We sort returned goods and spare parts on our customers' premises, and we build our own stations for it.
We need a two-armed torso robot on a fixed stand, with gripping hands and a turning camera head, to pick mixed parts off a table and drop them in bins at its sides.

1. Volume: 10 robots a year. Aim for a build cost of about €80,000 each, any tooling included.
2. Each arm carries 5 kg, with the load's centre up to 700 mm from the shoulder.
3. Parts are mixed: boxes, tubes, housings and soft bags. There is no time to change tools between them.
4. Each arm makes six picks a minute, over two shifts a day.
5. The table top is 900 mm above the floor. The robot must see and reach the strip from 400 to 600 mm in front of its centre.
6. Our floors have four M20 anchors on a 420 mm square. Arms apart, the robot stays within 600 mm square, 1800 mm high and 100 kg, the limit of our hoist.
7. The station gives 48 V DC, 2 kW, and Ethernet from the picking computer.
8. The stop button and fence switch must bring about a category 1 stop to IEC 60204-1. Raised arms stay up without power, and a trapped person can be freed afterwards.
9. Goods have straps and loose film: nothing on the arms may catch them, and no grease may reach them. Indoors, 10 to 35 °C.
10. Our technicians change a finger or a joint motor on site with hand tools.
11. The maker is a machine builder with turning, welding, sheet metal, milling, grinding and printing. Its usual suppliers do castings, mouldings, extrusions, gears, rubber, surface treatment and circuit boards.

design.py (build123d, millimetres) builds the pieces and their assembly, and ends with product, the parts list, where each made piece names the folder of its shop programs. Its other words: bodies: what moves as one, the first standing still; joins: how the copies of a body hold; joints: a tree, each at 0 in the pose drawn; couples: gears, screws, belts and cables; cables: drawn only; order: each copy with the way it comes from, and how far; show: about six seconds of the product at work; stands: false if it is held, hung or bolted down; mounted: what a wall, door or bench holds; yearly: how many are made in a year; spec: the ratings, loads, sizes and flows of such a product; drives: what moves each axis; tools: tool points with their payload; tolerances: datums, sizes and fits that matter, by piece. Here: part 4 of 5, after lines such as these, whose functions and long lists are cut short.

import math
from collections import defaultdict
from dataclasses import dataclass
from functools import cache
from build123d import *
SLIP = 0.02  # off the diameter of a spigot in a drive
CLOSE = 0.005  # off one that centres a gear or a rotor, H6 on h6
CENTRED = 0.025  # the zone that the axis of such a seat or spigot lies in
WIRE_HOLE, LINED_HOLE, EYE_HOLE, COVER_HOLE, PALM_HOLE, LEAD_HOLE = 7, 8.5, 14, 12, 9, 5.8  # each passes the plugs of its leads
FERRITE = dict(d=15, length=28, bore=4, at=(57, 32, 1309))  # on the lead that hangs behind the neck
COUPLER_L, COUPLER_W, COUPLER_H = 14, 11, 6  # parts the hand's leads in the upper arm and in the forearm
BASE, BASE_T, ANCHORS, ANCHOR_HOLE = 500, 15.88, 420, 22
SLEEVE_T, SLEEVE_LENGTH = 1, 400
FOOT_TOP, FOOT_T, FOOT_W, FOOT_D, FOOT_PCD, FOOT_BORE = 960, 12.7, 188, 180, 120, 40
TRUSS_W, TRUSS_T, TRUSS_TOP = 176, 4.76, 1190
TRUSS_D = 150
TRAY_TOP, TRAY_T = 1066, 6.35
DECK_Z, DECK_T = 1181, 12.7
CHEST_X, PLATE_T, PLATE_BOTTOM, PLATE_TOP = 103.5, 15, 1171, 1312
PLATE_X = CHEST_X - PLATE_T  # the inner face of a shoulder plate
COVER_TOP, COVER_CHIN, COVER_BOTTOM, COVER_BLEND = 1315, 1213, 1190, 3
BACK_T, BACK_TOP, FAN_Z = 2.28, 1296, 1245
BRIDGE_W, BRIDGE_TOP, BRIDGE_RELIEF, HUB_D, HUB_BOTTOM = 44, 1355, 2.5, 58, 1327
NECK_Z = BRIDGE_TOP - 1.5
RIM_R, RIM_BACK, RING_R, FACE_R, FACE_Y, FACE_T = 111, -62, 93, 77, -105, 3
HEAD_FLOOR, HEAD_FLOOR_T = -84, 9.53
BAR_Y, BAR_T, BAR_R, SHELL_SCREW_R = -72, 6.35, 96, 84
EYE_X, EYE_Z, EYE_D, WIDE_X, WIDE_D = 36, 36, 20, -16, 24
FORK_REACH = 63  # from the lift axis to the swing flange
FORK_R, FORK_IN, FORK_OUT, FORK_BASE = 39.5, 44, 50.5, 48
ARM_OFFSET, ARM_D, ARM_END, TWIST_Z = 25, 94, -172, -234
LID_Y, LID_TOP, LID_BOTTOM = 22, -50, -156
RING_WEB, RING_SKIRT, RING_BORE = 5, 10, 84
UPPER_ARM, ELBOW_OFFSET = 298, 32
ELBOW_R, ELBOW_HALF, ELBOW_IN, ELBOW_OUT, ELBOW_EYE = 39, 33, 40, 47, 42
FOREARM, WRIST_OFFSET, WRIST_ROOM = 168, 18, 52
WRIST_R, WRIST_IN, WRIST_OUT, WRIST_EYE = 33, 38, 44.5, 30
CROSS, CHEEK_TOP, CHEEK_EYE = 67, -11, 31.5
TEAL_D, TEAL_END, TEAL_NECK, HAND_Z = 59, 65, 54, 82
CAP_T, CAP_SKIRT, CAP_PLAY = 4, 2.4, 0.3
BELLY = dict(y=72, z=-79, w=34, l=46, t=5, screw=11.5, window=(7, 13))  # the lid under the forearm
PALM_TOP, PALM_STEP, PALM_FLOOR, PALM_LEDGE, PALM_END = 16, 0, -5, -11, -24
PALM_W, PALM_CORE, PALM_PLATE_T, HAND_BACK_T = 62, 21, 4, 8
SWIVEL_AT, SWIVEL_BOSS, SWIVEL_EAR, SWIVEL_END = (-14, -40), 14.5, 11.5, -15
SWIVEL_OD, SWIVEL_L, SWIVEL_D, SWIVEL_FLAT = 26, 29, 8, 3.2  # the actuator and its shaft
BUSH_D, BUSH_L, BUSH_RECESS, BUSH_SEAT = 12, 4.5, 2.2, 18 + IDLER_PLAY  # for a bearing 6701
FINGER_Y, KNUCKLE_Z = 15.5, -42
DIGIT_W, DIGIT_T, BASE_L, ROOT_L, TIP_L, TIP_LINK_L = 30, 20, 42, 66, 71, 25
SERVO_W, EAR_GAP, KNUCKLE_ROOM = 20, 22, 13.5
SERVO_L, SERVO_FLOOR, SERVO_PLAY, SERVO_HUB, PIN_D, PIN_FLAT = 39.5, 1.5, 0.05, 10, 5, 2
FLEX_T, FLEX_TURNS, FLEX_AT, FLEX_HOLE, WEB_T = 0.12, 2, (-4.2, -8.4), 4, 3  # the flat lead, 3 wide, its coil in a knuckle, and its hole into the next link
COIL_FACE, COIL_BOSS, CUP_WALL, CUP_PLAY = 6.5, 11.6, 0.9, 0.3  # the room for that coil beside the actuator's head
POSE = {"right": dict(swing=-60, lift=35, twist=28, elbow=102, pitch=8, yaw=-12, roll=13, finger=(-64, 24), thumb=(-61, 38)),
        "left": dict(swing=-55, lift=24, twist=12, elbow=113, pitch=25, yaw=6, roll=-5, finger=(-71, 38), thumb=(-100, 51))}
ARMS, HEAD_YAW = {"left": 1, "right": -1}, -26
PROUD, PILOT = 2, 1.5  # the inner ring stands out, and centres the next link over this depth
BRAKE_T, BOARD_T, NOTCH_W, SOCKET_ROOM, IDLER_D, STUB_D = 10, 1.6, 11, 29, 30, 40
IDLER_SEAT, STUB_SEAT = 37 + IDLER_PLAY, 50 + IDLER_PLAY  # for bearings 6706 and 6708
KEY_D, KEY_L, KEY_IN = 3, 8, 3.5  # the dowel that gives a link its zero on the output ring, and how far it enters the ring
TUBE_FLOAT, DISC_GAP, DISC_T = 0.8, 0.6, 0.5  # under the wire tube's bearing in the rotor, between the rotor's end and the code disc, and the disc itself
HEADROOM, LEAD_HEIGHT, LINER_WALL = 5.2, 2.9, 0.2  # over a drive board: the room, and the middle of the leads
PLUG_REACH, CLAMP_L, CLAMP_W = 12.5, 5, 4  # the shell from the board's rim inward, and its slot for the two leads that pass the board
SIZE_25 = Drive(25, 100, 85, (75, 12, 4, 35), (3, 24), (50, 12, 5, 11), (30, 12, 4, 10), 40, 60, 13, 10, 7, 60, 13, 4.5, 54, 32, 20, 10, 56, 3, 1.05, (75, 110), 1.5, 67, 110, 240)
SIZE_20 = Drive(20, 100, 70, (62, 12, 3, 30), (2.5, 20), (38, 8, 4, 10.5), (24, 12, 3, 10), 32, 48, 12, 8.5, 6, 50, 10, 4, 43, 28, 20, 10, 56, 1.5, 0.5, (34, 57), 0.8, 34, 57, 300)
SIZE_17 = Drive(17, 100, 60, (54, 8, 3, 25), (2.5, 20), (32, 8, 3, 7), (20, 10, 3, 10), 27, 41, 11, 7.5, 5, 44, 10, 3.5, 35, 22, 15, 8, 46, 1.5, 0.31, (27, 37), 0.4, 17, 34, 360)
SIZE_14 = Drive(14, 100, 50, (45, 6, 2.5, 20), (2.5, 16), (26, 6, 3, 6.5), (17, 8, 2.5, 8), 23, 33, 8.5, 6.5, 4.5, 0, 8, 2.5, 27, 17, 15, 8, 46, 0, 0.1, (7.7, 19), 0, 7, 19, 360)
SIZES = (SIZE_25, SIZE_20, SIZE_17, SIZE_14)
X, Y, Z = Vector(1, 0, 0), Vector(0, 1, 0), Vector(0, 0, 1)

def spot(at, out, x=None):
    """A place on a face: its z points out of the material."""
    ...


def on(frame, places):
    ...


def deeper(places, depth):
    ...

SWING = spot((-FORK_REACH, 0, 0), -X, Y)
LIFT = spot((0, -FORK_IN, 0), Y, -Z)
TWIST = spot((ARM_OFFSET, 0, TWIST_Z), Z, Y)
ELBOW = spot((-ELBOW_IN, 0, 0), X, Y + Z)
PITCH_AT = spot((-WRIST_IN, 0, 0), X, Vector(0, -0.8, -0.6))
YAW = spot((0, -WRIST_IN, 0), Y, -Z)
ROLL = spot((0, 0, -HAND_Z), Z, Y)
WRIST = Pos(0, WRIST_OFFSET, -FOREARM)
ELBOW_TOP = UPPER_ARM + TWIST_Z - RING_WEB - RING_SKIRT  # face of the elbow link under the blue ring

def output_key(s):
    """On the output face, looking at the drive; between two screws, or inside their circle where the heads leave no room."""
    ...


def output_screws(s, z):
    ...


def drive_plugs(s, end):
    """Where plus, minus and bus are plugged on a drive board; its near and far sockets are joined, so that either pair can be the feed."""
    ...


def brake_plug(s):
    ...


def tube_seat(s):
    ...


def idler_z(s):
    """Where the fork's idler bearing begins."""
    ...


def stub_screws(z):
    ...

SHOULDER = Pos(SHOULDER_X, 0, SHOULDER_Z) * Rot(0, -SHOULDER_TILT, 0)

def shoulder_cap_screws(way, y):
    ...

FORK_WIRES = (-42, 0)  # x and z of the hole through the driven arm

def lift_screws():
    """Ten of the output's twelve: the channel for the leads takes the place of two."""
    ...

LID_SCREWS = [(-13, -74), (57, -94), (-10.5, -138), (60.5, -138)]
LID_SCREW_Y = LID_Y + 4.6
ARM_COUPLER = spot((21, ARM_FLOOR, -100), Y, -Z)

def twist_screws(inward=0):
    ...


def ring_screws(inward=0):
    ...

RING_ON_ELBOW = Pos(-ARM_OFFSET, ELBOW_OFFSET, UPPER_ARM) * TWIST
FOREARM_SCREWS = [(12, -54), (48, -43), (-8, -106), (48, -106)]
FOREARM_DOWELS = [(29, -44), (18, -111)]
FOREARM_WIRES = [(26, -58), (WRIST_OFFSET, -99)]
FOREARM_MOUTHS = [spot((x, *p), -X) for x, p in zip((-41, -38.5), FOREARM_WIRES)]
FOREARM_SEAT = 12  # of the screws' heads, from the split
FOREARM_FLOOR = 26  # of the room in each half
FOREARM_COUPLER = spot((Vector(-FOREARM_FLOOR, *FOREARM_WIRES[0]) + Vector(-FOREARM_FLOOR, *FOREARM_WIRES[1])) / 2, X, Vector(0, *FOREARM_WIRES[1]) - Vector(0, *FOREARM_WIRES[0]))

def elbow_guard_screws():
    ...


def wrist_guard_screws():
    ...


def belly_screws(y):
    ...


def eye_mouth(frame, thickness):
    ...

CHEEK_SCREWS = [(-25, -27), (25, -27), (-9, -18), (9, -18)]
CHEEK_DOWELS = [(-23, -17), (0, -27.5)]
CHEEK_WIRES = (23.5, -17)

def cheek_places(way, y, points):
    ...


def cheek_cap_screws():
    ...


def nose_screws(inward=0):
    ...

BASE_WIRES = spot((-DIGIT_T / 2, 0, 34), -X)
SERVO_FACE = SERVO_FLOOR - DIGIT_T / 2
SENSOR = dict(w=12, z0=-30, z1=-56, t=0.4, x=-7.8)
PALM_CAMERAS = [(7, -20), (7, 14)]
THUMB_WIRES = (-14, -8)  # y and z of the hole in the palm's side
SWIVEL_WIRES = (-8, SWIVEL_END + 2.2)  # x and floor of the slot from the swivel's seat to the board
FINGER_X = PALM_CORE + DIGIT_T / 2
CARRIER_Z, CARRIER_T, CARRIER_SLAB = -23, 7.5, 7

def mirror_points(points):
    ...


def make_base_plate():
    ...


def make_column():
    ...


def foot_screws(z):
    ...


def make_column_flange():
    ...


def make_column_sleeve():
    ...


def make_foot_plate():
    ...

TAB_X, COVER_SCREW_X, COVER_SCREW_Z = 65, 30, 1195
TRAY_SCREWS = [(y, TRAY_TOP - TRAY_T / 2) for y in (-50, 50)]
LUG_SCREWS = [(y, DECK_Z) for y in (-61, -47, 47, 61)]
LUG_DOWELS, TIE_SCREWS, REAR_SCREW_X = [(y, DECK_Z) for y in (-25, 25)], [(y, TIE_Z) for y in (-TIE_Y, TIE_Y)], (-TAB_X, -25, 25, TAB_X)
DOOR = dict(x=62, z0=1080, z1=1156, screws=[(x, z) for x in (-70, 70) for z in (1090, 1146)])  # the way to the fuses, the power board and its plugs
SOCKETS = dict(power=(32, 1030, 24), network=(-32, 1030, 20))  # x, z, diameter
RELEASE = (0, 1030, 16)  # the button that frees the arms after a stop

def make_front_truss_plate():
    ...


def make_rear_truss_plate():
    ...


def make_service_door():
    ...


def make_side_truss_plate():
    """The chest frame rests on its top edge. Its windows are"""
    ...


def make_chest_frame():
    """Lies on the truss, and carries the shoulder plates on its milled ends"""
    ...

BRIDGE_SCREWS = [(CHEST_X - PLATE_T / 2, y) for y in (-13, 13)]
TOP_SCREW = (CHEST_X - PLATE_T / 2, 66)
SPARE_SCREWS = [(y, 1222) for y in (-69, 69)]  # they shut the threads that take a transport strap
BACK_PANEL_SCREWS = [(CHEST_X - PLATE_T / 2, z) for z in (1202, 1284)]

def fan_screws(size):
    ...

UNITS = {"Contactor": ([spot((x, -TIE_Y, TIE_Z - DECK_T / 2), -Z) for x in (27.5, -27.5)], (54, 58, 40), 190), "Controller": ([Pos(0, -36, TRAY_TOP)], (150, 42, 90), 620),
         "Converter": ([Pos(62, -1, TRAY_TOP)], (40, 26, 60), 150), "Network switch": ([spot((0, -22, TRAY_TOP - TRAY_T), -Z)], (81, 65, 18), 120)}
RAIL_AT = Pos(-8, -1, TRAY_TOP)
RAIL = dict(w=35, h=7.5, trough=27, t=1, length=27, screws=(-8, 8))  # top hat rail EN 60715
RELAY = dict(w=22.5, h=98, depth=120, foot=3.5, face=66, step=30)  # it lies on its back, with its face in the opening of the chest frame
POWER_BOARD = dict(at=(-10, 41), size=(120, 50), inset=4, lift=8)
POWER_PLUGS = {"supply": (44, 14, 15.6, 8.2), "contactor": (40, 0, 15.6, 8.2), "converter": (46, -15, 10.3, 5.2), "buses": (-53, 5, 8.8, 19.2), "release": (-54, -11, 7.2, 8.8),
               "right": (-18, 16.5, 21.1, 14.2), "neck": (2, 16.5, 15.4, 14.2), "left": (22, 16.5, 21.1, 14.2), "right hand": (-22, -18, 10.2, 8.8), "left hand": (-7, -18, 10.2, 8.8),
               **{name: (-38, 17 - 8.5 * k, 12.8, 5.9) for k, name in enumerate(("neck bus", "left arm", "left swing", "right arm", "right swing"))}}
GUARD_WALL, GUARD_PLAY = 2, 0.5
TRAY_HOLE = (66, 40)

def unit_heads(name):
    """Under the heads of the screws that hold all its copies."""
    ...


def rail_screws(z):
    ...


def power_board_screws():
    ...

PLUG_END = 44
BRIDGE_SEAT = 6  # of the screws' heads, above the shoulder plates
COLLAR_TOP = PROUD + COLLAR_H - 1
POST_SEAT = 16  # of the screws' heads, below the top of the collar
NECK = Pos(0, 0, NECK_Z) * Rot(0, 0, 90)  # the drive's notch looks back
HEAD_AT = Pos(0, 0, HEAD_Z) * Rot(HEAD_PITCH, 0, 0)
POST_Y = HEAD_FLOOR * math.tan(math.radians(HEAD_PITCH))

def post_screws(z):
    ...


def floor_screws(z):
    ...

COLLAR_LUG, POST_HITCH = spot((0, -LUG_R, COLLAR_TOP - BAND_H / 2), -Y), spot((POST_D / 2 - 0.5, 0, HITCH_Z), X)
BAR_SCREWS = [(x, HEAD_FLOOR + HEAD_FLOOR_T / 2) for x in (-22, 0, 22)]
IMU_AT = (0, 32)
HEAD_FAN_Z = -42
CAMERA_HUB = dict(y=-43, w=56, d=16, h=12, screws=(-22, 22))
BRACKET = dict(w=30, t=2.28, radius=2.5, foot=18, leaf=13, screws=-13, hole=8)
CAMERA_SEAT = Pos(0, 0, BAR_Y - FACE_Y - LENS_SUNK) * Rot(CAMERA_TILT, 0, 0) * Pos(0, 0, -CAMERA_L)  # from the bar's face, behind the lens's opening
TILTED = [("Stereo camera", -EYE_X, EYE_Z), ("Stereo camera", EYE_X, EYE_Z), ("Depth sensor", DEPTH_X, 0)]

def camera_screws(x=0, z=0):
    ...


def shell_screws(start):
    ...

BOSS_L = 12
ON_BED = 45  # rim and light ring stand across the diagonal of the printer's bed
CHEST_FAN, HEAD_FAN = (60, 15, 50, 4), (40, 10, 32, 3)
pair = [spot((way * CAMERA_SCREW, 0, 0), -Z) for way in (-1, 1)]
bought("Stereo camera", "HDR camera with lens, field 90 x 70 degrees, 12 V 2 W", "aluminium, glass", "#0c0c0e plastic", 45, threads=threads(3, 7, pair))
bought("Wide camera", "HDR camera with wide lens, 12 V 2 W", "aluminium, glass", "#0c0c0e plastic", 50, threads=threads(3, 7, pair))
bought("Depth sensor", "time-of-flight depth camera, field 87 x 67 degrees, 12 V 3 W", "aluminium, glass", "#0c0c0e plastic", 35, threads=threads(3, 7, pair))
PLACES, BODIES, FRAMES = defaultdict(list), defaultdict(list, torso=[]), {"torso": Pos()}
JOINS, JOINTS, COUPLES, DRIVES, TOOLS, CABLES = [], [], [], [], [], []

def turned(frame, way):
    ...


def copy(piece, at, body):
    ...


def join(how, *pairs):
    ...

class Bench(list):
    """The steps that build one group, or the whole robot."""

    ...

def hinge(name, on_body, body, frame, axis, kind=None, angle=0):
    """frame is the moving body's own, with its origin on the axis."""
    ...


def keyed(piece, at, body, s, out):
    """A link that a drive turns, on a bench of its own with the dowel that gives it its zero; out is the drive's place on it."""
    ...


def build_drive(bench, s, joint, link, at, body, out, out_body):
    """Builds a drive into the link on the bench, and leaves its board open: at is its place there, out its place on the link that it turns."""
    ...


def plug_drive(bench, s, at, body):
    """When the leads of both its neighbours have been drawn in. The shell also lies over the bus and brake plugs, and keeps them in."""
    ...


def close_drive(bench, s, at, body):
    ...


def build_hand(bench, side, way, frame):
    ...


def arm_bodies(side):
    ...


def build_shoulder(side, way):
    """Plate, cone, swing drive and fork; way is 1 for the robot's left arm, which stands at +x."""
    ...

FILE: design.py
def build_arm(side, way):
    """From the upper arm to the hand; the leads are drawn in as each link goes on."""
    pose = POSE[side]
    fork, upper, elbow, forearm, cross, wrist, hand = arm_bodies(side)
    link = lambda joint, on_body, body, frame, axis: hinge(f"{side} {joint}", on_body, body, frame, axis, joint, pose[joint]) or frame
    F = FRAMES[fork]
    U = link("lift", fork, upper, F * Rot(0, -pose["lift"], 0), -Y)
    K = link("twist", upper, elbow, U * Pos(ARM_OFFSET, 0, -UPPER_ARM) * Rot(0, 0, 90 - 90 * way + way * pose["twist"]), Z * way)
    E = FRAMES[elbow] = K * Pos(0, -ELBOW_OFFSET, 0)
    G = link("elbow", elbow, forearm, E * Rot(-pose["elbow"], 0, 0), -X)
    C = link("pitch", forearm, cross, G * WRIST * Rot(-pose["pitch"], 0, 0), -X)
    W = link("yaw", cross, wrist, C * Pos(0, 0, -CROSS) * Rot(0, -way * pose["yaw"], 0), -Y * way)
    H = link("roll", wrist, hand, W * Pos(0, 0, -HAND_Z) * Rot(0, 0, way * pose["roll"]), Z * way)

    arm = Bench()
    shell = arm.fit("Upper arm", U, upper)
    join("glue", (arm.fit("Lead coupler", U * ARM_COUPLER, upper, Z, 70), shell))
    build_drive(arm, SIZE_25, f"{side} lift", shell, U * LIFT, upper, F * LIFT, fork)

    bench, out = Bench(), E * RING_ON_ELBOW
    build_drive(bench, SIZE_20, f"{side} twist", bench.fit("Twist housing", U * TWIST, upper), U * TWIST, upper, out, elbow)
    close_drive(bench, SIZE_20, U * TWIST, upper)
    group, collar = keyed("Blue ring", out, elbow, SIZE_20, out)
    group.line("Eye sleeve", [eye_mouth(out, RING_WEB)], elbow, collar)
    bench.bring(f"{side} blue ring", group, out, -Z, 10)
    bench.screw("Cap", 4, 12, on(out, output_screws(SIZE_20, -RING_WEB)), elbow, 25)
    arm.bring(f"{side} twist drive", bench, U, -Z, 40)
    arm.screw("Sunk", 3, 8, on(U * TWIST, twist_screws()), upper)
    close_drive(arm, SIZE_25, U * LIFT, upper)

    bench = Bench()
    build_drive(bench, SIZE_20, f"{side} elbow", bench.fit("Elbow link", E, elbow), E * ELBOW, elbow, G * ELBOW, forearm)
    arm.bring(elbow, bench, E, -Z, 20)
    arm.screw("Sunk", 3, 10, on(out, ring_screws()), elbow)

    finish, pitch = "Bright" if way > 0 else "Dark", G * WRIST * PITCH_AT
    group, driven = keyed(f"{finish} forearm driven half", G, forearm, SIZE_20, G * ELBOW)
    group.dowel(KEY_D, KEY_L, on(pitch, output_key(SIZE_17)), forearm, driven, KEY_L - KEY_IN)
    group.dowel(4, 12, [G * spot((0, *p), X) for p in FOREARM_DOWELS], forearm, driven, 6)
    group.line("Harness sleeve", on(G, FOREARM_MOUTHS), forearm, driven)
    join("glue", (group.fit("Lead coupler", G * FOREARM_COUPLER, forearm, Z, 35), driven))
    group.line("Eye sleeve", [eye_mouth(G * ELBOW, ELBOW_OUT - ELBOW_IN), eye_mouth(pitch, WRIST_OUT - WRIST_IN)], forearm, driven)
    arm.bring(f"{side} driven half", group, G, -X, 100)
    arm.screw("Sunk", 4, 16, on(G * ELBOW, output_screws(SIZE_20, ELBOW_IN - ELBOW_OUT)), forearm)
    bench = Bench()
    block = bench.fit("Wrist cross", C, cross)
    for k in (1, -1):
        bench.dowel(3, 10, on(C, cheek_places(k, WRIST_IN, CHEEK_DOWELS)), cross, block, 5)
    build_drive(bench, SIZE_17, f"{side} pitch", block, C * PITCH_AT, cross, pitch, forearm)
    arm.bring(cross, bench, G, X, 90)
    arm.screw("Sunk", 3, 12, on(pitch, output_screws(SIZE_17, WRIST_IN - WRIST_OUT)), forearm)
    rings = []
    for s, at, body in ((SIZE_20, E * ELBOW, elbow), (SIZE_17, C * PITCH_AT, cross)):
        close_drive(arm, s, at, body)
        rings.append(arm.bearing("6706", at * Pos(0, 0, idler_z(s)), body, forearm, Z, 10))
    idler = arm.fit(f"{finish} forearm idler half", G, forearm, X, 60)
    arm.screw("Cap", 5, 20, [G * spot((FOREARM_SEAT, *p), X) for p in FOREARM_SCREWS], forearm, 60)
    join("glue", *[(outer, idler) for _, outer in rings])  # retaining compound, which sets when the fork is screwed up; each idler's inner ring slides on its journal

    bench, roll, yaw = Bench(), Bench(), C * Pos(0, 0, -CROSS) * YAW
    build_drive(bench, SIZE_17, f"{side} yaw", bench.fit("Wrist housing", W, wrist), W * YAW, wrist, yaw, cross)
    build_drive(roll, SIZE_14, f"{side} roll", roll.fit("Teal ring", W * ROLL, wrist), W * ROLL, wrist, H * Pos(0, 0, HAND_Z) * ROLL, hand)
    plug_drive(roll, SIZE_14, W * ROLL, wrist)
    bench.bring(f"{side} roll drive", roll, W, -Z, 25)
    bench.screw("Sunk", 3, 6, on(W * ROLL, nose_screws()), wrist)
    group, plate = keyed("Driven cheek", C, cross, SIZE_17, yaw)
    group.line("Harness sleeve", on(C, cheek_places(-1, WRIST_OUT, [CHEEK_WIRES])), cross, plate)
    group.line("Eye sleeve", [eye_mouth(yaw, WRIST_OUT - WRIST_IN)], cross, plate)
    arm.bring(f"{side} driven cheek", group, C, -Y, 15)
    arm.screw("Sunk", 4, 12, on(C, cheek_places(-1, WRIST_OUT, CHEEK_SCREWS)), cross)
    arm.bring(wrist, bench, C, Y, 90)
    arm.screw("Sunk", 3, 12, on(yaw, output_screws(SIZE_17, WRIST_IN - WRIST_OUT)), cross)
    close_drive(arm, SIZE_17, W * YAW, wrist)
    _, outer = arm.bearing("6706", W * YAW * Pos(0, 0, idler_z(SIZE_17)), wrist, cross, Z, 10)
    join("glue", (outer, arm.fit("Idler cheek", C, cross, Y, 15)))  # retaining compound
    arm.screw("Sunk", 4, 12, on(C, cheek_places(1, WRIST_OUT, CHEEK_SCREWS)), cross)
    build_hand(arm, side, way, H)

    for k, guard in ((-1, "Driven elbow guard"), (1, "Idler elbow guard")):
        arm.fit(guard, G, forearm, X * k, 25)
        arm.screw("Sunk", 3, 8, [G * spot((k * (ELBOW_OUT + CAP_T - 0.6), *p), X * k) for p in elbow_guard_screws()], forearm)
        at = G * WRIST * Rot(0, 0, 90 + 90 * k)
        arm.fit("Wrist guard", at * WRIST.inverse(), forearm, -X, 25)
        arm.screw("Sunk", 3, 8, [at * spot((0.6 - WRIST_OUT - CAP_T, *p), -X) for p in wrist_guard_screws()], forearm)
        at = C * spot((0, k * WRIST_OUT, 0), Y * k, -X * k)
        arm.fit("Cheek cap", at, cross, Z, 12)
        arm.screw("Sunk", 3, 8, [at * Pos(*p, CAP_T - 0.6) for p in cheek_cap_screws()], cross)
    arm.fit("Forearm lid", G, forearm, Y, 10)
    arm.screw("Sunk", 3, 10, on(G, belly_screws(BELLY["y"] + BELLY["t"] - 0.4)), forearm)
    arm.fit("Upper arm cover", U, upper, Y, 30)
    arm.screw("Cap", 3, 10, [U * spot((u, LID_SCREW_Y, v), Y) for u, v in LID_SCREWS], upper, 30)
    return arm


def hang_arm(robot, side, way):
    """Slides a whole arm into its fork; its leads go on through the swing drive to the power board."""
    s, (fork, upper, *_), face = SIZE_25, arm_bodies(side), FORK_IN - FORK_OUT
    robot.bring(f"{side} arm", build_arm(side, way), F := FRAMES[fork], X, 100)
    lift = FRAMES[upper] * LIFT
    robot.fit("Centring bush", F * spot((0, -FORK_OUT, 0), Y), fork, -Z, 12)
    robot.dowel(KEY_D, 10, [F * LIFT * at * spot((0, 0, face), -Z) for at in output_key(s)], fork, None, KEY_IN - face)  # the cap keeps it in
    robot.screw("Sunk", 5, 16, on(F, lift_screws()), fork)
    robot.fit("Stub axle", lift, upper, Z, 12)
    robot.screw("Cap", 3, 6, on(lift, stub_screws(s.top + 3)), upper, 12)
    _, outer = robot.bearing("6708", lift * Pos(0, 0, s.top + 0.5), upper, fork, Z, 10)
    join("glue", (outer, next(name for name in BODIES[fork] if name.startswith("Shoulder fork"))))  # retaining compound
    for k, cap in ((-1, "Shoulder cap"), (1, "Idler shoulder cap")):
        robot.fit(cap, F * spot((0, k * FORK_OUT, 0), Y * k, X), fork, Z, 20)
        robot.screw("Sunk", 3, 8, on(F, shoulder_cap_screws(k, FORK_OUT + CAP_T - 0.6)), fork)
    wire_arm(side, way)


def build_head(bench):
    s, turn = SIZE_14, Rot(0, 0, HEAD_YAW)
    hinge("neck", "torso", "head", turn * Pos(0, 0, NECK_Z), Z, "neck", HEAD_YAW)
    neck, at = turn * NECK, turn * HEAD_AT
    drive = Bench()
    build_drive(drive, s, "neck", drive.fit("Neck collar", neck, "head"), neck, "head", Pos(0, 0, NECK_Z), "torso")
    plug_drive(drive, s, neck, "head")
    drive.fit("Neck post", neck, "head", Z, 35)
    drive.screw("Cap", 2.5, 20, [neck * p * Rot(180, 0, 0) for p in post_screws(COLLAR_TOP - POST_SEAT)], "head", 30)
    drive.screw("Cap", 4, 6, [neck * COLLAR_LUG], "head")
    drive.fit("Spacer", neck * POST_HITCH, "head", Z, 10)
    drive.screw("Cap", 3, 14, deeper([neck * POST_HITCH], -POWER_BOARD["lift"]), "head")
    drive.bring("bridge", keyed("Neck bridge", Pos(), "torso", s, Pos(0, 0, NECK_Z))[0], Pos(), -Z, 20)
    drive.screw("Cap", 3, 10, output_screws(s, NECK_Z - 5), "torso", 60)
    bench.bring("neck", drive, Pos(), Z, 40)
    bench.screw("Cap", 5, 14, [Pos(x, y, PLATE_TOP + BRIDGE_SEAT) for x, y in BRIDGE_SCREWS + mirror_points(BRIDGE_SCREWS)], "torso", 30)

    head, top = Bench(), HEAD_FLOOR + HEAD_FLOOR_T
    front = lambda points, y=BAR_Y: [at * spot((x, y, z), -Y, X) for x, z in points]
    back = lambda points: [at * spot((x, BAR_Y + BAR_T, z), Y, X) for x, z in points]
    head.fit("Camera bar", at, "head")
    for k, (piece, x, z) in enumerate(TILTED):
        eye, (place,) = Bench(), front([(x, z)])
        eye.fit("Camera bracket", place, "head")
        eye.fit(piece, place * CAMERA_SEAT, "head", Z, 10)
        eye.screw("Cap", 3, 8, [place * CAMERA_SEAT * spot((*p, -BRACKET["t"]), -Z) for p in camera_screws()], "head")
        head.bring(f"camera {k + 1} on its bracket", eye, place, Z, 35)
        head.screw("Cap", 3, 8, front(camera_screws(x, z + BRACKET["screws"]), BAR_Y - BRACKET["t"]), "head", 35)
    head.fit("Wide camera", front([(WIDE_X, 0)])[0], "head", Z, 35)
    head.screw("Cap", 3, 12, back(camera_screws(WIDE_X)), "head")
    head.fit("Head fan", back([(0, HEAD_FAN_Z)])[0], "head", Z, 10)
    head.screw("Cap", 3, 14, front([(u, HEAD_FAN_Z + v) for u, v in fan_screws(HEAD_FAN[2])]), "head", 40)
    head.fit("Head frame", at, "head", Y, 30)
    head.screw("Cap", 4, 12, front(BAR_SCREWS), "head")
    head.fit("Inertial sensor", at * Pos(*IMU_AT, top), "head", Z, 10)
    head.screw("Cap", 3, 12, [at * Pos(IMU_AT[0] + x, IMU_AT[1], top + 6) for x in (-11, 11)], "head")
    head.fit("Camera hub", at * Pos(0, CAMERA_HUB["y"], top), "head", Z, 10)
    head.screw("Cap", 3, 16, [at * Pos(x, CAMERA_HUB["y"], top + CAMERA_HUB["h"]) for x in CAMERA_HUB["screws"]], "head")
    bench.bring("head frame", head, at, Z, 30)
    bench.screw("Cap", 4, 16, on(at * Pos(0, POST_Y), floor_screws(top)), "head")

    face, nested = Bench(), at * Rot(0, 0, -ON_BED)
    diffuser = face.fit("Light ring", nested, "head")
    join("glue", (face.fit("LED ring", at, "head", Y, 10), diffuser), (face.fit("Face plate", at, "head", -Y, 10), diffuser))
    visor, heads = Bench(), back(shell_screws(52))
    rim = visor.fit("Head rim", nested, "head")
    join("press", *[(visor.fit("Threaded insert", place, "head", Z, 8), rim) for place in deeper(heads, BAR_T)])  # set in hot
    visor.bring("face", face, at, -Y, 20)
    bench.bring("head rim", visor, at, -Y, 60)
    bench.screw("Cap", 3, 14, heads, "head")
    hood = Bench()
    shell = hood.fit("Head shell", at, "head")
    panels = [hood.fit(piece, at * Rot(0, angle, 0), "head", Z, 20) for piece, angle in (("Top head panel", 0), ("Side head panel", 90), ("Side head panel", -90))]
    bench.bring("head shell", hood, at, Y, 160)
    bench.screw("Cap", 3, 16, deeper(back(shell_screws(38)), -BOSS_L), "head", 140)
    join("glue", (diffuser, rim), *[(panel, shell) for panel in panels])
    bench.fit("Ferrite sleeve", Pos(*FERRITE["at"]), "torso", Y, 60)
    wire_head(neck, at)


def build_robot():
    robot, here, sides = Bench(), Pos(), (Rot(0, 0, 0), Rot(0, 0, 180))
    base, column, flange = robot.fit("Base plate", here, "torso"), robot.fit("Column", here, "torso", Z, 30), robot.fit("Column flange", here, "torso", Z, 30)
    join("weld", (column, base), (flange, column))  # MAG fillet and corner welds
    join("glue", (robot.fit("Column sleeve", here, "torso", Z, SLEEVE_LENGTH + 10), column))  # held by hook tape

    truss = Bench()
    foot = truss.fit("Foot plate", here, "torso")
    walls = [truss.fit("Side truss plate", side * Pos(TRUSS_W / 2, 0, 0), "torso", Z, 20) for side in sides]
    faces = [truss.fit(piece, side * Pos(0, -TRUSS_D / 2, 0), "torso", -Y, 20) for piece, side in zip(("Front truss plate", "Rear truss plate"), sides)]
    join("weld", *[(plate, foot) for plate in walls + faces], *[(face, wall) for face in faces for wall in walls])  # TIG stitch welds
    robot.bring("truss", truss, here, Z, 30)
    robot.screw("Cap", 8, 25, foot_screws(FOOT_TOP), "torso", 40)
    for name, (x, z, _) in SOCKETS.items():
        at = spot((-x, TRUSS_D / 2, z), Y)
        robot.fit(f"{name.title()} socket", at, "torso", Z, 30)
        robot.fit(f"{name.title()} socket nut", at * Pos(0, 0, -TRUSS_T), "torso", -Z, 25)
        robot.fit(f"{name.title()} plug", at, "torso", Z, 15)
    at = spot((-RELEASE[0], TRUSS_D / 2, RELEASE[1]), Y)
    robot.fit("Release button", at, "torso", Z, 30)
    robot.fit("Release button nut", at * Pos(0, 0, -TRUSS_T), "torso", -Z, 25)

    tray = Bench()
    shelf = tray.fit("Electronics tray", here, "torso")
    join("glue", (tray.fit("Tray grommet", here, "torso", Z, 12), shelf))
    rail = tray.fit("Mounting rail", RAIL_AT, "torso", Z, 20)
    tray.screw("Cap", 4, 6, on(RAIL_AT, rail_screws(RAIL["t"])), "torso")
    tray.fit("Network switch", UNITS["Network switch"][0][0], "torso", Z, 20)
    tray.screw("Sunk", 3, 12, deeper(unit_heads("Network switch"), 0.3), "torso")
    for name in ("Controller", "Converter"):
        tray.fit(name, UNITS[name][0][0], "torso", Z, 100)
        tray.screw("Cap", 3, 12, unit_heads(name), "torso")
    join("clamp", (tray.fit("Safety relay", RAIL_AT, "torso", Y, 40), rail))
    board = Pos(*POWER_BOARD["at"], TRAY_TOP + POWER_BOARD["lift"])
    tray.put([copy("Spacer", board * Pos(*p, -POWER_BOARD["lift"]), "torso") for p in power_board_screws()], here, Z, 100)
    tray.fit("Power board", board, "torso", Z, 100)
    tray.put([copy("Spacer", board * Pos(*p, BOARD_T), "torso") for p in power_board_screws()], here, Z, 100)
    tray.fit("Power board guard", board * Pos(0, 0, BOARD_T), "torso", Z, 130)
    tray.screw("Cap", 3, 25, [board * Pos(*p, BOARD_T + POWER_BOARD["lift"] + GUARD_WALL) for p in power_board_screws()], "torso", 100)
    robot.bring("tray", tray, here, Z, 200)
    robot.screw("Cap", 3, 10, [side * spot((TRUSS_W / 2, *p), X) for side in sides for p in TRAY_SCREWS], "torso")
    deck = Bench()
    frame = deck.fit("Chest frame", here, "torso")
    for side in sides:
        deck.dowel(6, 20, [side * spot((PLATE_X, *p), X) for p in LUG_DOWELS], "torso", frame, 10)
    robot.bring("chest frame", deck, here, Z, 40)
    tabs = [spot((x, -TRUSS_D / 2, DECK_Z), -Y, X) for x in (-TAB_X, TAB_X)]
    robot.put([copy("Frame tab", at, "torso") for at in tabs], here, -Y, 10)
    robot.screw("Cap", 5, 16, deeper(tabs, -TRUSS_T), "torso")
    robot.screw("Cap", 5, 14, [spot((x, TRUSS_D / 2, DECK_Z), Y) for x in REAR_SCREW_X], "torso")

    for (name, way), side in zip(ARMS.items(), sides):
        robot.bring(f"{name} shoulder", build_shoulder(name, way), side, X, 80)
        if way > 0:
            robot.put([copy("Tie bar", Pos(0, *p), "torso") for p in TIE_SCREWS], here, Z, 30)
        robot.screw("Cap", 6, 25, [side * spot((CHEST_X - 3, *p), X) for p in LUG_SCREWS + TIE_SCREWS], "torso", 30)
        robot.screw("Cap", 4, 8, [side * spot((CHEST_X, *p), X) for p in SPARE_SCREWS], "torso")
    robot.put([copy("Contactor", at, "torso") for at in UNITS["Contactor"][0]], here, -Y, 80)
    robot.screw("Cap", 3, 12, unit_heads("Contactor"), "torso", 20)
    for name, way in ARMS.items():
        hang_arm(robot, name, way)
    build_head(robot)

    back, at = Bench(), sides[1] * Pos(0, -TRUSS_D / 2 - BACK_T, 0)
    back.fit("Chest back", at, "torso")
    back.fit("Chest fan", at * spot((0, BACK_T, FAN_Z), Y), "torso", Z, 10)
    back.screw("Cap", 4, 12, [at * spot((u, 0, FAN_Z + v), -Y) for u, v in fan_screws(CHEST_FAN[2])], "torso")
    robot.bring("chest back", back, here, Y, 30)
    robot.screw("Cap", 4, 10, [at * spot((x, 0, z), -Y) for x, z in BACK_PANEL_SCREWS + mirror_points(BACK_PANEL_SCREWS)], "torso")
    robot.fit("Service door", at, "torso", -Y, 10)
    robot.screw("Cap", 4, 8, [at * spot((x, 0, z), -Y) for x, z in DOOR["screws"]], "torso")
    robot.fit("Chest cover", here, "torso", -Y, 30)
    robot.screw("Cap", 4, 8, [spot((way * COVER_SCREW_X, -TRUSS_D / 2 - 4, COVER_SCREW_Z), -Y) for way in (1, -1)], "torso", 20)
    robot.screw("Sunk", 4, 10, [Pos(way * TOP_SCREW[0], -TOP_SCREW[1], COVER_TOP) for way in (1, -1)], "torso")
    wire_torso()
    return robot


# ---- Cables
# Leads that run together share a braided sleeve, and are potted with silicone in the drilled holes that have no lining

RED, GREY, DULL, GREEN, YELLOW, FLEX = "red rubber", "grey rubber", "black rubber", "#2fbf2a rubber", "yellow rubber", "#c07a20 plastic"
# The leads of an arm: diameter, finish, place across a flat run, angle round a bundle. plus and minus are 1.5 square millimetres in thin PTFE;
# bus is a screened pair with a third core for the 24 V that frees the brakes; hand holds two cores of 0.25 and a bus pair; camera is a twin micro-coax.
# Through each joint they lie in the tube liner with 1 of slack, gripped by the chain plug at one end and potted in the eye of the next link at the other.
LEADS = dict(plus=(2, RED, -3.8, 160), minus=(2, GREY, -1.75, 238), bus=(1.4, DULL, 0, 96), hand=(2.2, DULL, 1.85, 320), camera=(1.8, DULL, 3.9, 38))
CHAIN, THROUGH, BUNDLE_R = ("plus", "minus", "bus"), ("hand", "camera"), 1.65  # the first go from board to board, the others pass them all
HAND_PLUGS = dict(feed=(-13.2, -0.2), index=(11, -5), outer=(11, 5), thumb=(0, -9), swivel=(0, 9))


def via(body, frame, *points, side=Y, flat=False):
    """Corners of a cable's way on one body; leads that run flat lie beside each other along side."""
    return [(body, (frame * Pos(*p)).position, turned(frame, side), flat) for p in points]


def sorted_at(body, frame, point, places):
    """A corner at which each lead of a harness has a place of its own."""
    return [(body, (frame * Pos(*point)).position, {name: turned(frame, Vector(*place)) for name, place in places.items()}, False)]


def cable(d, finish, corners, aside=0, bend=3):
    """Straight between the corners, and bent round each at so many diameters."""
    points = [p + side * aside for _, p, side, _ in corners]
    ways = [(b - a).normalized() for a, b in zip(points, points[1:])]
    through = [[corners[0][0], points[0], ways[0]]]
    for k in range(1, len(points) - 1):
        back = min(bend * d * math.tan(math.radians(ways[k - 1].get_angle(ways[k])) / 2), *(0.48 * (points[k] - points[k + n]).length for n in (-1, 1)))
        through += [[corners[k][0], points[k] + way * step, way] for way, step in ([(ways[k - 1], -back), (ways[k], back)] if back > 0.4 else [(ways[k], 0)])]
    CABLES.append({"d": d, "finish": finish, "through": through + [[corners[-1][0], points[-1], ways[-1]]]})


def lead(name, corners):
    """The corners of one lead of a harness, which lies flat in the grooves and is a round bundle elsewhere."""
    (_, _, aside, angle), found, side = LEADS[name], [], next(corner[2] for corner in corners if isinstance(corner[2], Vector))
    for k, (body, p, across_run, flat) in enumerate(corners):
        ways = [((q - p) * n).normalized() for n in (-1, 1) if 0 <= k + n < len(corners) for _, q, _, level_run in [corners[k + n]] if flat or not level_run]
        way = sum(ways, Vector()).normalized()
        side = across_run * math.copysign(1, across_run.dot(side)) if flat else (side - way * side.dot(way)).normalized()
        u, v = (aside, 0) if flat else polar(BUNDLE_R, angle)
        found.append((body, p + (across_run[name] if isinstance(across_run, dict) else side * u + side.cross(way) * v), side, flat))
    return found


def harness(start, corners, end):
    """48 V, its return and the bus from one board to the next; start and end give each lead's corners from its socket on."""
    for name, first, last in zip(CHAIN, start, end):
        cable(*LEADS[name][:2], first + lead(name, corners) + last[::-1])


def pair(d, corners):
    for finish, k in ((RED, -0.5), (DULL, 0.5)):
        cable(d, finish, corners, k * (d + 0.05))


def over_board(s):
    """The height of the leads over a drive board's low parts, under its cover."""
    return s.board_top + LEAD_HEIGHT


def sockets(s, at, body, end, inward=False):
    """The leads of the far sockets leave the chain plug inward; those of the near ones by its mouth, or inward too."""
    *power, (u, v) = drive_plugs(s, end)
    outside = lambda x, y: (s.board_d / 2 - PLUG_REACH - 3, y) if inward or end == "far" else (x + 3.5, y - math.copysign(3.5, y))
    low, back_in = s.board_top + 0.9, [(u + 5.5, 0, over_board(s)), (*outside(0, 0), over_board(s))]
    bus = [(u - 2, v, low), (u - 4, v, low)] if end == "far" else [(u + 2, v, low), (u + 5, v - 3, low)] + back_in * inward
    return [via(body, at, (*p, over_board(s)), (*outside(*p), over_board(s))) for p in power] + [via(body, at, *bus)]


def tube(s, at, body):
    """From over a drive board to the mouth of its wire tube; the leads that pass the board lie on the outside of the bend."""
    places = {name: polar(BUNDLE_R, 180 - angle) for name, (*_, angle) in LEADS.items()}
    return sorted_at(body, at, (0, 0, over_board(s) + 0.5), places) + via(body, at, (0, 0, s.bearing - 3))


def clamp(s, at, body):
    """Where the leads that pass a board leave their slot in the chain plug."""
    return sorted_at(body, at, (s.board_d / 2 - PLUG_REACH + CLAMP_L + 1, 0, over_board(s) - 0.2), {name: (0, way * (CLAMP_W - LEADS[name][0]) / 2) for name, way in zip(THROUGH, (-1, 1))})


def coupled(at, body, way):
    """Into one end of a lead coupler."""
    return sorted_at(body, at, (way * COUPLER_L / 2, 0, COUPLER_H / 2), {name: (0, k * BUNDLE_R) for name, k in zip(THROUGH, (-1, 1))})


def notch(s, at, body, outside):
    """From the rim of a drive board out through the notch; outside is the height at which the leads leave."""
    return via(body, at, (s.board_d / 2 + 3.4, 0, over_board(s) - 1), (s.od / 2 - 3.2, 0, outside))


def wire_drive(s, at, body):
    rim, top, start = s.board_d / 2 + 0.8, s.board_top, s.board_d / 2 - 2.2
    to_plug = lambda y: [(rim, y, s.board_z - 1), (rim, y, top + 1), (rim - 6, y / 2, top + 1), (brake_plug(s)[0], y / 3, top + 1)]
    cable(0.8, GREY, via(body, at, (start, -4.9, s.shield_top), *to_plug(-4.9)))  # thermistor pair
    if s.brake_d:
        bore, z = s.od / 2 - 2.5, s.floor_z + 3.5
        pair(0.8, via(body, at, (s.brake_d / 2, 0, z), (bore, 0, z), (bore, 0, s.shield_z - s.turns + 1), (bore, 4.4, s.shield_top + 1), *to_plug(4.4)))


def wire_digit(at, body, root, tip, angles):
    """A flat lead leaves the boss of each actuator and lies round it as a clock spring, 92 long, in the knuckle cup. Between boss and cup it could take up 290 degrees;
    the knuckle's 190 change the strain in its rolled copper by 0.1%."""
    (x, y), inner, outer, (first, second) = FLEX_AT, COIL_BOSS / 2 + FLEX_T, DIGIT_T / 2 - CUP_WALL - 3 * FLEX_T, (FRAMES[root], FRAMES[tip])
    leaves, behind, out = math.degrees(math.asin(-x / outer)) + 20, -KNUCKLE_ROOM - WEB_T - 4, SENSOR["z0"] - 3
    ends = [(x, y, behind), (x, y / 2, SERVO_L - ROOT_L)], [(x, y, -TIP_LINK_L - 2), (x, 0, out), (SENSOR["x"] + SENSOR["t"], 0, out)]
    for fixed, frame, moving, moved, angle, end in zip((body, root), (at, first * Pos(0, 0, -ROOT_L)), (root, tip), (first, second), angles, ends):
        count, wound = 8 * FLEX_TURNS, 360 * FLEX_TURNS - angle
        coil = [(Rot(0, leaves - wound * k / count, 0) * Pos(0, y, -inner - (outer - inner) * k / count)).position for k in range(count)]
        cable(FLEX_T, FLEX, via(fixed, frame, *coil) + via(moving, moved, (Rot(0, leaves, 0) * Pos(0, y, -outer)).position, (x, y, 0.6 - outer), (x, y, -DIGIT_T / 2), (x, y, -KNUCKLE_ROOM), *end), bend=12)


def hand_plug(way, name):
    """In the palm's axes; the board hangs with its parts down."""
    return way * HAND_PLUGS[name][0], -way * HAND_PLUGS[name][1], PALM_LEDGE - BOARD_T - 1.2


def wire_hand(side, way, thumb):
    """Each digit's lead comes in behind the board and through the hole in its middle; the swivel's stays under the board."""
    hand, carrier, (u, v) = f"{side} hand", f"{side} thumb carrier", SWIVEL_AT
    frame, behind, under = FRAMES[hand], PALM_LEDGE + 1.5, PALM_LEDGE - BOARD_T - 3.5
    palm = lambda *points: via(hand, frame, *[(way * x, y, z) for x, y, z in points])
    plug = lambda name: via(hand, frame, end := hand_plug(way, name), (0.7 * end[0], 0.7 * end[1], under))
    side_hole = KNUCKLE_Z + BASE_WIRES.position.Z
    for name, y in (("index", -FINGER_Y), ("outer", FINGER_Y)):
        k = math.copysign(1, y)
        cable(1.2, DULL, plug(name) + palm((2.4, 2 * k, under), (2.4, 2 * k, behind), (10, y, side_hole), (FINGER_X + SERVO_FACE, y, side_hole)))
    y, z = THUMB_WIRES
    x, far = -PALM_CORE - 2.2, PALM_W / 2 - 6  # the thumb's lead hangs in a loop under the palm's side, and is drawn out round the boss as the thumb swings
    loop = plug("thumb") + palm((-2.4, -2, under), (-2.4, -2, behind), (-12, y, z), (x, y, z), (x, far, z), (x, far, z - 6), (x, y + 8, z - 5))
    cable(1.2, DULL, loop + via(carrier, thumb, (-DIGIT_T / 2 - CARRIER_SLAB + 1, 0, BASE_WIRES.position.Z + 2.5), (SERVO_FACE, 0, BASE_WIRES.position.Z)))
    x, z = SWIVEL_WIRES[0], SWIVEL_WIRES[1] - 1.2
    cable(1.2, DULL, plug("swivel")[:1] + palm((-6, -way * 6, under), (x, -20, under), (x, -25, z), (x, v + math.sqrt((SWIVEL_OD / 2) ** 2 - (x - u) ** 2), z)))


def power_plug(name, rise=0, dx=0, dy=0):
    return POWER_BOARD["at"][0] + POWER_PLUGS[name][0] + dx, POWER_BOARD["at"][1] + POWER_PLUGS[name][1] + dy, TRAY_TOP + POWER_BOARD["lift"] + BOARD_T + 9 + rise


def branch(plug, bus, dx=0):
    """Plus, minus and bus, up from their plugs on the power board."""
    return [via("torso", Pos(), power_plug(name, 0, *aside), power_plug(name, 28, *aside)) for name, aside in ((plug, (dx, -3.7)), (plug, (dx, 2)), (bus, ()))]


def unit_top(name, dx=0, rise=0, dy=0):
    """The controller's plugs stand in a row under the opening of the chest frame."""
    return tuple((UNITS[name][0][0] * Pos(dx, dy + 4, UNITS[name][1][2] + rise)).position)

def wire_arm(side, way):
    fork, upper, elbow, forearm, cross, wrist, hand = bodies = arm_bodies(side)
    F, U, E, G, C, W, H = (FRAMES[body] for body in bodies)
    swing = SIZE_25, Rot(0, 0, 90 - 90 * way) * SHOULDER * SWING, "torso"
    lift, twist, bend = (SIZE_25, U * LIFT, upper), (SIZE_20, U * TWIST, upper), (SIZE_20, E * ELBOW, elbow)
    pitch, yaw, roll = (SIZE_17, C * PITCH_AT, cross), (SIZE_17, W * YAW, wrist), (SIZE_14, W * ROLL, wrist)
    pole = dict(arm=-2.85 * way, swing=2.85 * way)
    rise = lambda name: via("torso", Pos(), power_plug(side, 62, 2 * pole[name], -10))
    harness(branch(side, f"{side} swing", pole["swing"]), rise("swing") + via("torso", Pos(), (way * 24, 36, DECK_Z + 8)) + via("torso", swing[1], (52, 0, SIZE_25.top + 16), (52, 0, over_board(SIZE_25) - 1), (SIZE_25.board_d / 2 + 3.4, 0, over_board(SIZE_25) - 1)), sockets(*swing, "near"))

    cover, (y0, z0), (y1, z1), (x2, z2) = 1.3, *FOREARM_WIRES, CHEEK_WIRES  # cover is the height of the leads' middles over a fork arm, in the groove of its cap
    fork_y, slot_x, elbow_x, wrist_x, mouth = -FORK_OUT - cover, -FORK_BASE - 1.5, -ELBOW_OUT - cover, -WRIST_OUT - cover, FORK_WIRES[0]
    trunk = (rise("arm") + via("torso", Pos(), (way * 10, 26, DECK_Z + 8)) + via("torso", swing[1], (0, 0, SIZE_25.top + 30), (0, 0, SIZE_25.top))
             + via(fork, F, (-FORK_REACH - SIZE_25.bearing, 0, 0), (slot_x, 0, 0)) + via(fork, F, (slot_x, -12, 0), (slot_x, -31, 0), (slot_x + 2, -37.5, 0), side=Z, flat=True)
             + via(fork, F, (mouth - 2.5, 1.5 - FORK_IN, 0), (mouth, -1 - FORK_IN, 0), (mouth, fork_y, 0))
             + via(fork, F, (mouth + 9, fork_y, 0), (-13, fork_y, 0), side=Z, flat=True) + via(fork, F, (0, fork_y, 0)) + tube(*lift)[::-1])
    upper_run = notch(*lift, SIZE_25.shield_top - 1) + via(upper, U, (0, 28, LID_TOP + 2), (2, 10, -68), (ARM_OFFSET, 0, -110)) + tube(*twist)[:1]
    elbow_run = tube(*twist) + via(elbow, E, (0, ELBOW_OFFSET, ELBOW_TOP + 3), (22, ELBOW_OFFSET + 1, ELBOW_TOP - 9)) + notch(*bend, SIZE_20.shield_z - 1)[::-1]
    elbow_side = (tube(*bend) + via(forearm, G, (elbow_x, 0, 0)) + via(forearm, G, (elbow_x, 0.2 * y0, 0.2 * z0), (elbow_x, 0.68 * y0, 0.68 * z0), side=Vector(0, -z0, y0).normalized(), flat=True)
                  + via(forearm, G, (-42, y0, z0)))
    wrist_side = via(forearm, G, (-39.5, y1, z1)) + via(forearm, G, (wrist_x, y1, -113), (wrist_x, y1, 13 - FOREARM), flat=True) + via(forearm, G, (wrist_x, y1, -FOREARM)) + tube(*pitch)[::-1]
    inside = lambda height: via(forearm, G, (height - FOREARM_FLOOR, y0, z0), (height - FOREARM_FLOOR, y1, z1))
    forearm_run = elbow_side + inside(COUPLER_H + 3) + wrist_side
    along = lambda share: (share * x2, wrist_x, share * (z2 + CROSS) - CROSS)
    cross_run = (notch(*pitch, WRIST_IN + x2) + via(cross, C, (x2, -29, z2), along(1)) + via(cross, C, along(0.84), along(0.24), side=Vector(z2 + CROSS, 0, -x2).normalized(), flat=True)
                 + via(cross, C, along(0)) + tube(*yaw)[::-1])
    wrist_run = notch(*yaw, WRIST_IN + 26) + via(wrist, W, (0, 22, 0.5 - HAND_Z + over_board(SIZE_14)))
    harness(branch(side, f"{side} arm", pole["arm"]), trunk, sockets(*lift, "far"))
    for (first, start), run, (last, end) in (((lift, "near"), upper_run, (twist, "near")), ((twist, "far"), elbow_run, (bend, "near")), ((bend, "far"), forearm_run, (pitch, "far")),
                                             ((pitch, "near"), cross_run, (yaw, "far")), ((yaw, "near"), wrist_run, (roll, "near"))):
        harness(sockets(*first, start), run, sockets(*last, end, inward=last is twist))

    palm_run, past = tube(*roll) + via(hand, H, (0, 0, PALM_FLOOR), (0, 0, PALM_LEDGE - BOARD_T - 6)), PALM_LEDGE - BOARD_T - 6
    starts = dict(hand=via("torso", Pos(), power_plug(f"{side} hand"), power_plug(f"{side} hand", 35)) + lead("hand", trunk)[1:-2],
                  camera=via("torso", Pos(), unit_top("Controller", way * 8), unit_top("Controller", way * 8, 55)) + lead("camera", trunk)[2:-2])
    x, y, z = hand_plug(way, "feed")
    ends = dict(hand=[[(0.5 * x, y + v, past - 4.5), (x, y + v, past - 4.5), (x, y + v, z)] for v in (-4, 0, 4)], camera=[[(0.8 * way * u, 0.8 * v, past), (way * u, v, PALM_END + 4)] for u, v in PALM_CAMERAS])
    first, second, low = (U * ARM_COUPLER, upper), (G * FOREARM_COUPLER, forearm), inside(COUPLER_H / 2)
    lengths = (trunk[-2:] + clamp(*lift) + upper_run[:4] + via(upper, first[0], (-24, 0, COUPLER_H / 2)) + coupled(*first, -1),
               coupled(*first, 1) + via(upper, first[0], (22, 0, COUPLER_H / 2)) + via(upper, U, (ARM_OFFSET, 0, -134)) + elbow_run + clamp(*bend) + elbow_side + low[:1] + coupled(*second, -1),
               coupled(*second, 1) + low[1:] + wrist_side + clamp(*pitch) + cross_run + clamp(*yaw) + wrist_run + clamp(*roll) + palm_run)
    for name in THROUGH:  # in three lengths, each of which is changed by itself
        for start, run in zip((starts[name], [], []), lengths):
            cable(*LEADS[name][:2], corners := start + lead(name, run))
        for core in ends[name]:  # its cores part, each to its contact
            cable(0.8, DULL, corners[-1:] + via(hand, H, *core))


def wire_head(neck, at):
    s, back = SIZE_14, BAR_Y + BAR_T
    rise = via("torso", Pos(), power_plug("neck", 62, 0, -10), (0, 44, DECK_Z + 10), (14, 34, PLATE_TOP - 14), (16, 8, PLATE_TOP + 4), (0, 0, HUB_BOTTOM - 4), (0, 0, NECK_Z), side=X)
    harness(branch("neck", "neck bus"), rise + tube(s, neck, "head")[::-1], sockets(s, neck, "head", "far"))
    # one hybrid cable, with 12 V and the cameras' links, runs outside the neck, with a loop in the chest for the head's turn
    hub_y, hub_z = CAMERA_HUB["y"], HEAD_FLOOR + HEAD_FLOOR_T + CAMERA_HUB["h"]
    hub_back, outlet = hub_y + CAMERA_HUB["d"] / 2, lambda x, z: [(x, hub_y, hub_z), (x, hub_y, z)]
    hanging = [Vector(FERRITE["at"]) + (u, 0, v) for u, v in ((-25, 16), (-25, -14), (0, -14), (0, FERRITE["length"] + 12))]
    cable(FERRITE["bore"], DULL, via("torso", Pos(), unit_top("Controller", 27), unit_top("Controller", 27, 58), (-35, -58, 1222), (-45, 22, 1226), (-36, 30, 1295), (10, 32, PLATE_TOP + 13), *hanging)
          + via("head", at, (0, 54, -125), (0, 54, -58), (0, -5, -58), (0, hub_back + 12, hub_z - 5), (0, hub_back, hub_z - 5)))
    cable(2.5, DULL, via("head", at, *outlet(-4, -40), (WIDE_X, back + 35, 0), (WIDE_X, BAR_Y, 0)))
    for (_, x, z), u in zip(TILTED, (-9, 5, 10)):
        cable(2.5, DULL, via("head", at, *outlet(u, -40)) + via("head", at * spot((x, BAR_Y, z), -Y, X) * CAMERA_SEAT, (0, 0, -48), (0, 0, 0)))
    pair(1, via("head", at, *outlet(0.5, HEAD_FAN_Z + 18), (0.5, back + 10, HEAD_FAN_Z + 18), side=X))
    cable(2, DULL, via("head", at, *outlet(15, -50), (6, IMU_AT[1], -52), (6, IMU_AT[1], HEAD_FLOOR + HEAD_FLOOR_T + 6)))
    pair(1, via("head", at, *outlet(-15, -45), (-70, back + 20, 4), (-70, BAR_Y - 10, 4), (-RING_R + 8, FACE_Y + 14, 4), (-RING_R + 8, FACE_Y + 7, 4), side=X + Z))


def wire_torso():
    here, top = lambda *points, side=X: via("torso", Pos(), *points, side=side), unit_top
    (px, pz, _), (nx, nz, _), (bx, bz, _) = *SOCKETS.values(), RELEASE
    inside, outside, (hx, hy) = TRUSS_D / 2 - 22, TRUSS_D / 2 + PLUG_END, TRAY_HOLE
    riser = lambda dx, dy, low, high: [(hx + dx, hy + dy, low), (hx + dx, hy + dy, high)]
    over = lambda a, b, z: [a, (*a[:2], z), (*b[:2], z), b]
    rear_face = lambda name, k, x, z, out: tuple((UNITS[name][0][k] * Pos(x, -UNITS[name][1][1] / 2 - out, z)).position)
    stud = lambda k, x, z, out, down=0: [rear_face("Contactor", k, x, *p) for p in [(z + down, out)] * (down > 0) + [(z, out), (z, 0)]]
    jack = lambda x, out=26: [rear_face("Network switch", 0, x, 9, gap) for gap in (out, 0)]
    terminal = lambda way, y: tuple((RAIL_AT * Pos(way * (RELAY["h"] + RELAY["face"]) / 4, y, RELAY["foot"] + RELAY["depth"] - RELAY["step"])).position)
    to_relay = lambda k: [(48 + 3 * k, 38 - 4 * k, TRAY_TOP + 96), *over((48 + 3 * k, 28 - 4 * k, DECK_Z - 4), terminal(1, 6 - 6 * k), DECK_Z + 14)]
    cable(4.5, RED, here((-px + 5, inside, pz), (-px + 5, inside - 28, pz), (hx - 4.5, hy - 5, pz - 12), *over((hx - 4.5, hy - 5, TRAY_TOP), power_plug("supply", 0, 3.6), TRAY_TOP + 62)[1:]))
    cable(4.5, DULL, here((-px - 5, inside, pz), (-px - 5, inside - 36, pz), (hx + 2.5, hy - 5, pz - 20), *over((hx + 2.5, hy - 5, TRAY_TOP), power_plug("supply", 0, -3.6), TRAY_TOP + 70)[1:]))
    for k, way in enumerate((1, -1)):  # up to the first contactor, across to the second, and back
        cable(4.5, RED, here(*[power_plug("contactor", rise, 3.6 * way) for rise in (0, 135)], *stud(k, -14 * way, 24, 36, 32)))
    cable(4.5, RED, here(*stud(0, 14, 12, 16)[::-1], *stud(1, -14, 12, 16)))
    cable(3, YELLOW, here((-px, inside, pz + 7), (-px, inside - 20, pz + 7), *riser(-4.5, 2, pz + 7, TRAY_TOP + 78), *to_relay(0)))  # both channels of the stop button and the fence
    for k in range(2):  # each contactor's coil on a delayed output of its own, and its mirror contact back to the feedback loop
        cable(3, YELLOW, here(*stud(k, 0, 34, 10, 24)[::-1], *to_relay(k + 1)[-2:]))
    cable(3, YELLOW, here(*over(terminal(-1, -5), top("Controller", -26), DECK_Z + 16)))  # both instant outputs
    split = hx + 2, hy + 10, TRAY_TOP + 76
    cable(3, GREY, here((-bx, inside, bz), (-bx, inside - 16, bz), (hx - 12, inside - 16, bz), *riser(2, 10, bz, split[2])))  # the release button's two contacts
    pair(1.2, here(*over(split, top("Converter", 14), split[2] + 12)))
    pair(1.2, here(*over(split, power_plug("release"), split[2] + 18)))
    pair(1.2, here(split, (36, 44, TRAY_TOP + 100), *over((30, 30, DECK_Z), top("Controller", 17.5), DECK_Z + 16)))
    pair(2, here(*over(power_plug("converter"), top("Converter", 4, 0, 4), TRAY_TOP + 78)))
    for k in range(2):  # 24 V for the controller, and 12 V for the head
        pair(1.6, here(*over(top("Converter", -14 + 7 * k, 0, -12), top("Controller", 38 + 10 * k), DECK_Z + 8)))
    pair(1.6, here(*over(top("Converter", -16, 0, -6), terminal(-1, 5), DECK_Z + 22), side=Y))
    pair(1.6, here(*over(top("Converter", 10, 0, -6), (hx, hy - 13, jack(30)[0][2]), TRAY_TOP + 72), *jack(30, 16.5), side=X + Z))
    pair(1.2, here(top("Converter", -4), top("Converter", -4, 62), (8, 46, DECK_Z + 22), (0, 52, FAN_Z - 28), (0, TRUSS_D / 2 - CHEST_FAN[1], FAN_Z - 28)))
    cable(4, GREY, here(*over(top("Controller", -37), (-50, 38, TRAY_TOP + 96), DECK_Z + 26), power_plug("buses", 40), power_plug("buses")))
    cable(4.5, GREEN, here((-nx, inside, nz), (-nx, inside - 16, nz), *jack(0)))
    coil = [(*polar(42 - k / 6, 150 + 60 * k), FOOT_TOP + 6 + 0.9 * k) for k in range(30)]  # spare length, coiled on the foot plate
    side = -TRUSS_W / 2 - 4  # it passes the tray outside the truss, from window to window
    round_tray = [(-50, 0, 1010), (side, 0, 1022), (side, 0, 1050), (side, 0, 1090), (side - 5, -22, 1115), (side - 5, -22, 1150), (-72, 0, 1150), *over((-48, 26, 1150), top("Controller", -48), DECK_Z + 32)]
    cable(4.5, GREEN, here(*jack(-16, 30)[::-1], (-20, 46, FOOT_TOP + 16), *coil, *round_tray), bend=8)
    cable(1.5, DULL, here(*[(*polar(r, -65), FOOT_TOP + z) for r, z in ((36, 40), (41, 36), (44, 2), (30, 2), (27, 36), (34, 40), (34, 52))]))  # the tie round the coil
    # to the supply (two cores of 6 square millimetres, earth and four stop cores) and the policy computer, which stand apart
    for x, z, d, middle, foot, out, down in ((-px, pz, 15, 0, 20, 125, -10), (-nx, nz, 7, 72, 135, 45, 40)):
        cable(d, DULL, here((x, outside, z), (x, outside + out, z), (middle, outside + out, 880), (foot, outside + down, 700), (foot, outside + down, BASE_T + d / 2), (foot, BASE / 2, BASE_T + d / 2)), bend=4)


ORDER = build_robot()


def copies(piece, name):
    return [at * piece for at in PLACES[name]]


def grip(side, root, middle):
    """Joint values that bring a hand's digits to these angles."""
    pose = POSE[side]
    moves = {f"{side} {name} {joint}": angle - now for name in ("index finger", "outer finger") for joint, angle, now in zip(("root", "middle"), (root, middle), pose["finger"])}
    return moves | {f"{side} thumb root": root - 8 - pose["thumb"][0], f"{side} thumb middle": middle - pose["thumb"][1]}


def reach(side, **angles):
    return {f"{side} {joint}": angle - POSE[side][joint] for joint, angle in angles.items()}


def at_rest(side):
    return {joint["name"]: 0 for joint in JOINTS if joint["name"].startswith(side) and "range" in joint}


def banded(*features):
    return {"general": "ISO 2768-mK", "features": list(features)}


def round_fit(d, size, at, **more):
    return {"at": at.position, "d": d, "size": size, **more}


def shoulder_face(r, z, place=0.03, frame=Pos()):
    return {"at": (frame * Pos(0, r, z)).position, "place": place}


def drive_fits():
    """The seats and spigots that centre each gear and rotor, the faces that set the wave washer's preload and the wire tube's height, and the journals and pilots of the links."""
    links = {"Shoulder cone": (SIZE_25, Pos()), "Upper arm": (SIZE_25, LIFT), "Twist housing": (SIZE_20, Pos()), "Elbow link": (SIZE_20, ELBOW),
             "Wrist cross": (SIZE_17, PITCH_AT), "Wrist housing": (SIZE_17, YAW), "Teal ring": (SIZE_14, Pos()), "Neck collar": (SIZE_14, Pos())}
    up = lambda z: Pos(0, 0, z)
    fits = {name: banded(*[round_fit(s.od, "H6", at * up(z), position=CENTRED) for z in (s.motor_z, s.bearing - 1)],
                         *[shoulder_face(s.teeth_d / 2 + 2, z, 0.05, at) for z in (s.bearing, s.spline_z)]) for name, (s, at) in links.items()}
    for s in SIZES:
        fits[f"Motor housing {s.size}"] = banded(round_fit(s.od - CLOSE, "h6", up(s.floor_z), position=CENTRED), round_fit(s.shaft_od, "H6", up(s.front_z + 2), position=CENTRED), round_fit(s.stator_d, "H6", up(s.core_z + 2), position=CENTRED),
                                                 shoulder_face(s.shaft_od / 2 - 0.5, s.front_z), shoulder_face(s.od / 2 - 2.5, s.shield_z))
        fits[f"End shield {s.size}"] = banded(round_fit(s.stator_d - CLOSE, "h6", up(s.shield_z - 1), position=CENTRED), round_fit(s.shaft_od, "H6", up(s.rear_z + 2), position=CENTRED),
                                              shoulder_face(s.shaft_od / 2 - 0.7, s.rear_z + 4.5), shoulder_face(s.od / 2 - 2.5, s.shield_z), *[round_fit(s.rim_d - SLIP, "h7", up(s.shield_top + 2))] * bool(s.brake_d))
        fits[f"Rotor shaft {s.size}"] = banded(round_fit(s.shaft - 1 - CLOSE, "h6", up(s.motor_z - 1), position=CENTRED), round_fit(s.tube_od, "H6", up(s.ring_z - 1), position=CENTRED),
                                               shoulder_face(s.shaft / 2 + 0.4, s.front_z + 4), shoulder_face(s.shaft / 2 + 0.4, s.rear_z), shoulder_face(s.tube_od / 2 - 0.4, tube_seat(s) - TUBE_FLOAT, 0.1))
        fits[f"Wire tube {s.size}"] = banded(round_fit(s.tube + 1 - SLIP, "h7", up(s.bearing)), round_fit(s.tube - CLOSE, "h6", up(tube_seat(s) + 1)), shoulder_face(s.tube / 2 + 1, s.clamp_z, 0.05), shoulder_face(s.tube / 2 + 0.25, tube_seat(s), 0.05))
        if s.brake_d:
            end = round_fit(COVER_HOLE, "H8", up(s.top - 1)) if s is SIZE_25 else round_fit(IDLER_D - SLIP, "h7", up(idler_z(s) + 2))
            fits[f"Rear cover {s.size}"] = banded(round_fit(s.rim_d, "H7", up(s.shield_top + 2)), end)
    fits["Stub axle"] = banded(round_fit(STUB_D - SLIP, "h7", up(SIZE_25.top + 3)), round_fit(COVER_HOLE - SLIP, "h7", up(SIZE_25.top - 1)))
    fits["Swivel bush"] = banded(round_fit(BUSH_D - SLIP, "h7", up(-BUSH_L / 2)))
    fits["Centring bush"] = banded(round_fit(16 - SLIP, "h10", up(5)))
    pilot = lambda s, at: round_fit(s.race, "H7", at * up(PILOT / 2))
    idler = lambda s, at: round_fit(IDLER_SEAT, "H9", at * up(idler_z(s) + 2))
    eyes, yaw = ((SIZE_20, ELBOW), (SIZE_17, WRIST * PITCH_AT)), Pos(0, 0, -CROSS) * YAW
    for finish in ("Dark", "Bright"):
        fits[f"{finish} forearm driven half"], fits[f"{finish} forearm idler half"] = (banded(*[fit(*eye) for eye in eyes]) for fit in (pilot, idler))
    fits |= {"Shoulder fork": banded(pilot(SIZE_25, SWING), round_fit(STUB_SEAT, "H9", Pos(0, FORK_OUT - 3, 0)), round_fit(16, "H8", Pos(0, 3 - FORK_OUT, 0))),
             "Blue ring": banded(pilot(SIZE_20, Pos())), "Driven cheek": banded(pilot(SIZE_17, yaw)), "Idler cheek": banded(idler(SIZE_17, yaw)),
             "Neck bridge": banded(pilot(SIZE_14, up(NECK_Z))), "Left palm": banded(pilot(SIZE_14, Pos())), "Right palm": banded(pilot(SIZE_14, Pos()))}
    return fits


if __name__ == "__main__":
    assembly = Compound(children=[
        *copies(make_base_plate(), "Base plate"),  # Base plate
        *copies(make_column(), "Column"),  # Column
        *copies(make_column_flange(), "Column flange"),  # Column flange
        *copies(make_column_sleeve(), "Column sleeve"),  # Column sleeve
        *copies(make_foot_plate(), "Foot plate"),  # Foot plate
        *copies(make_front_truss_plate(), "Front truss plate"),  # Front truss plate
        *copies(make_rear_truss_plate(), "Rear truss plate"),  # Rear truss plate
        *copies(make_side_truss_plate(), "Side truss plate"),  # Side truss plate
        *copies(make_service_door(), "Service door"),  # Service door
        *copies(make_chest_frame(), "Chest frame"),  # Chest frame
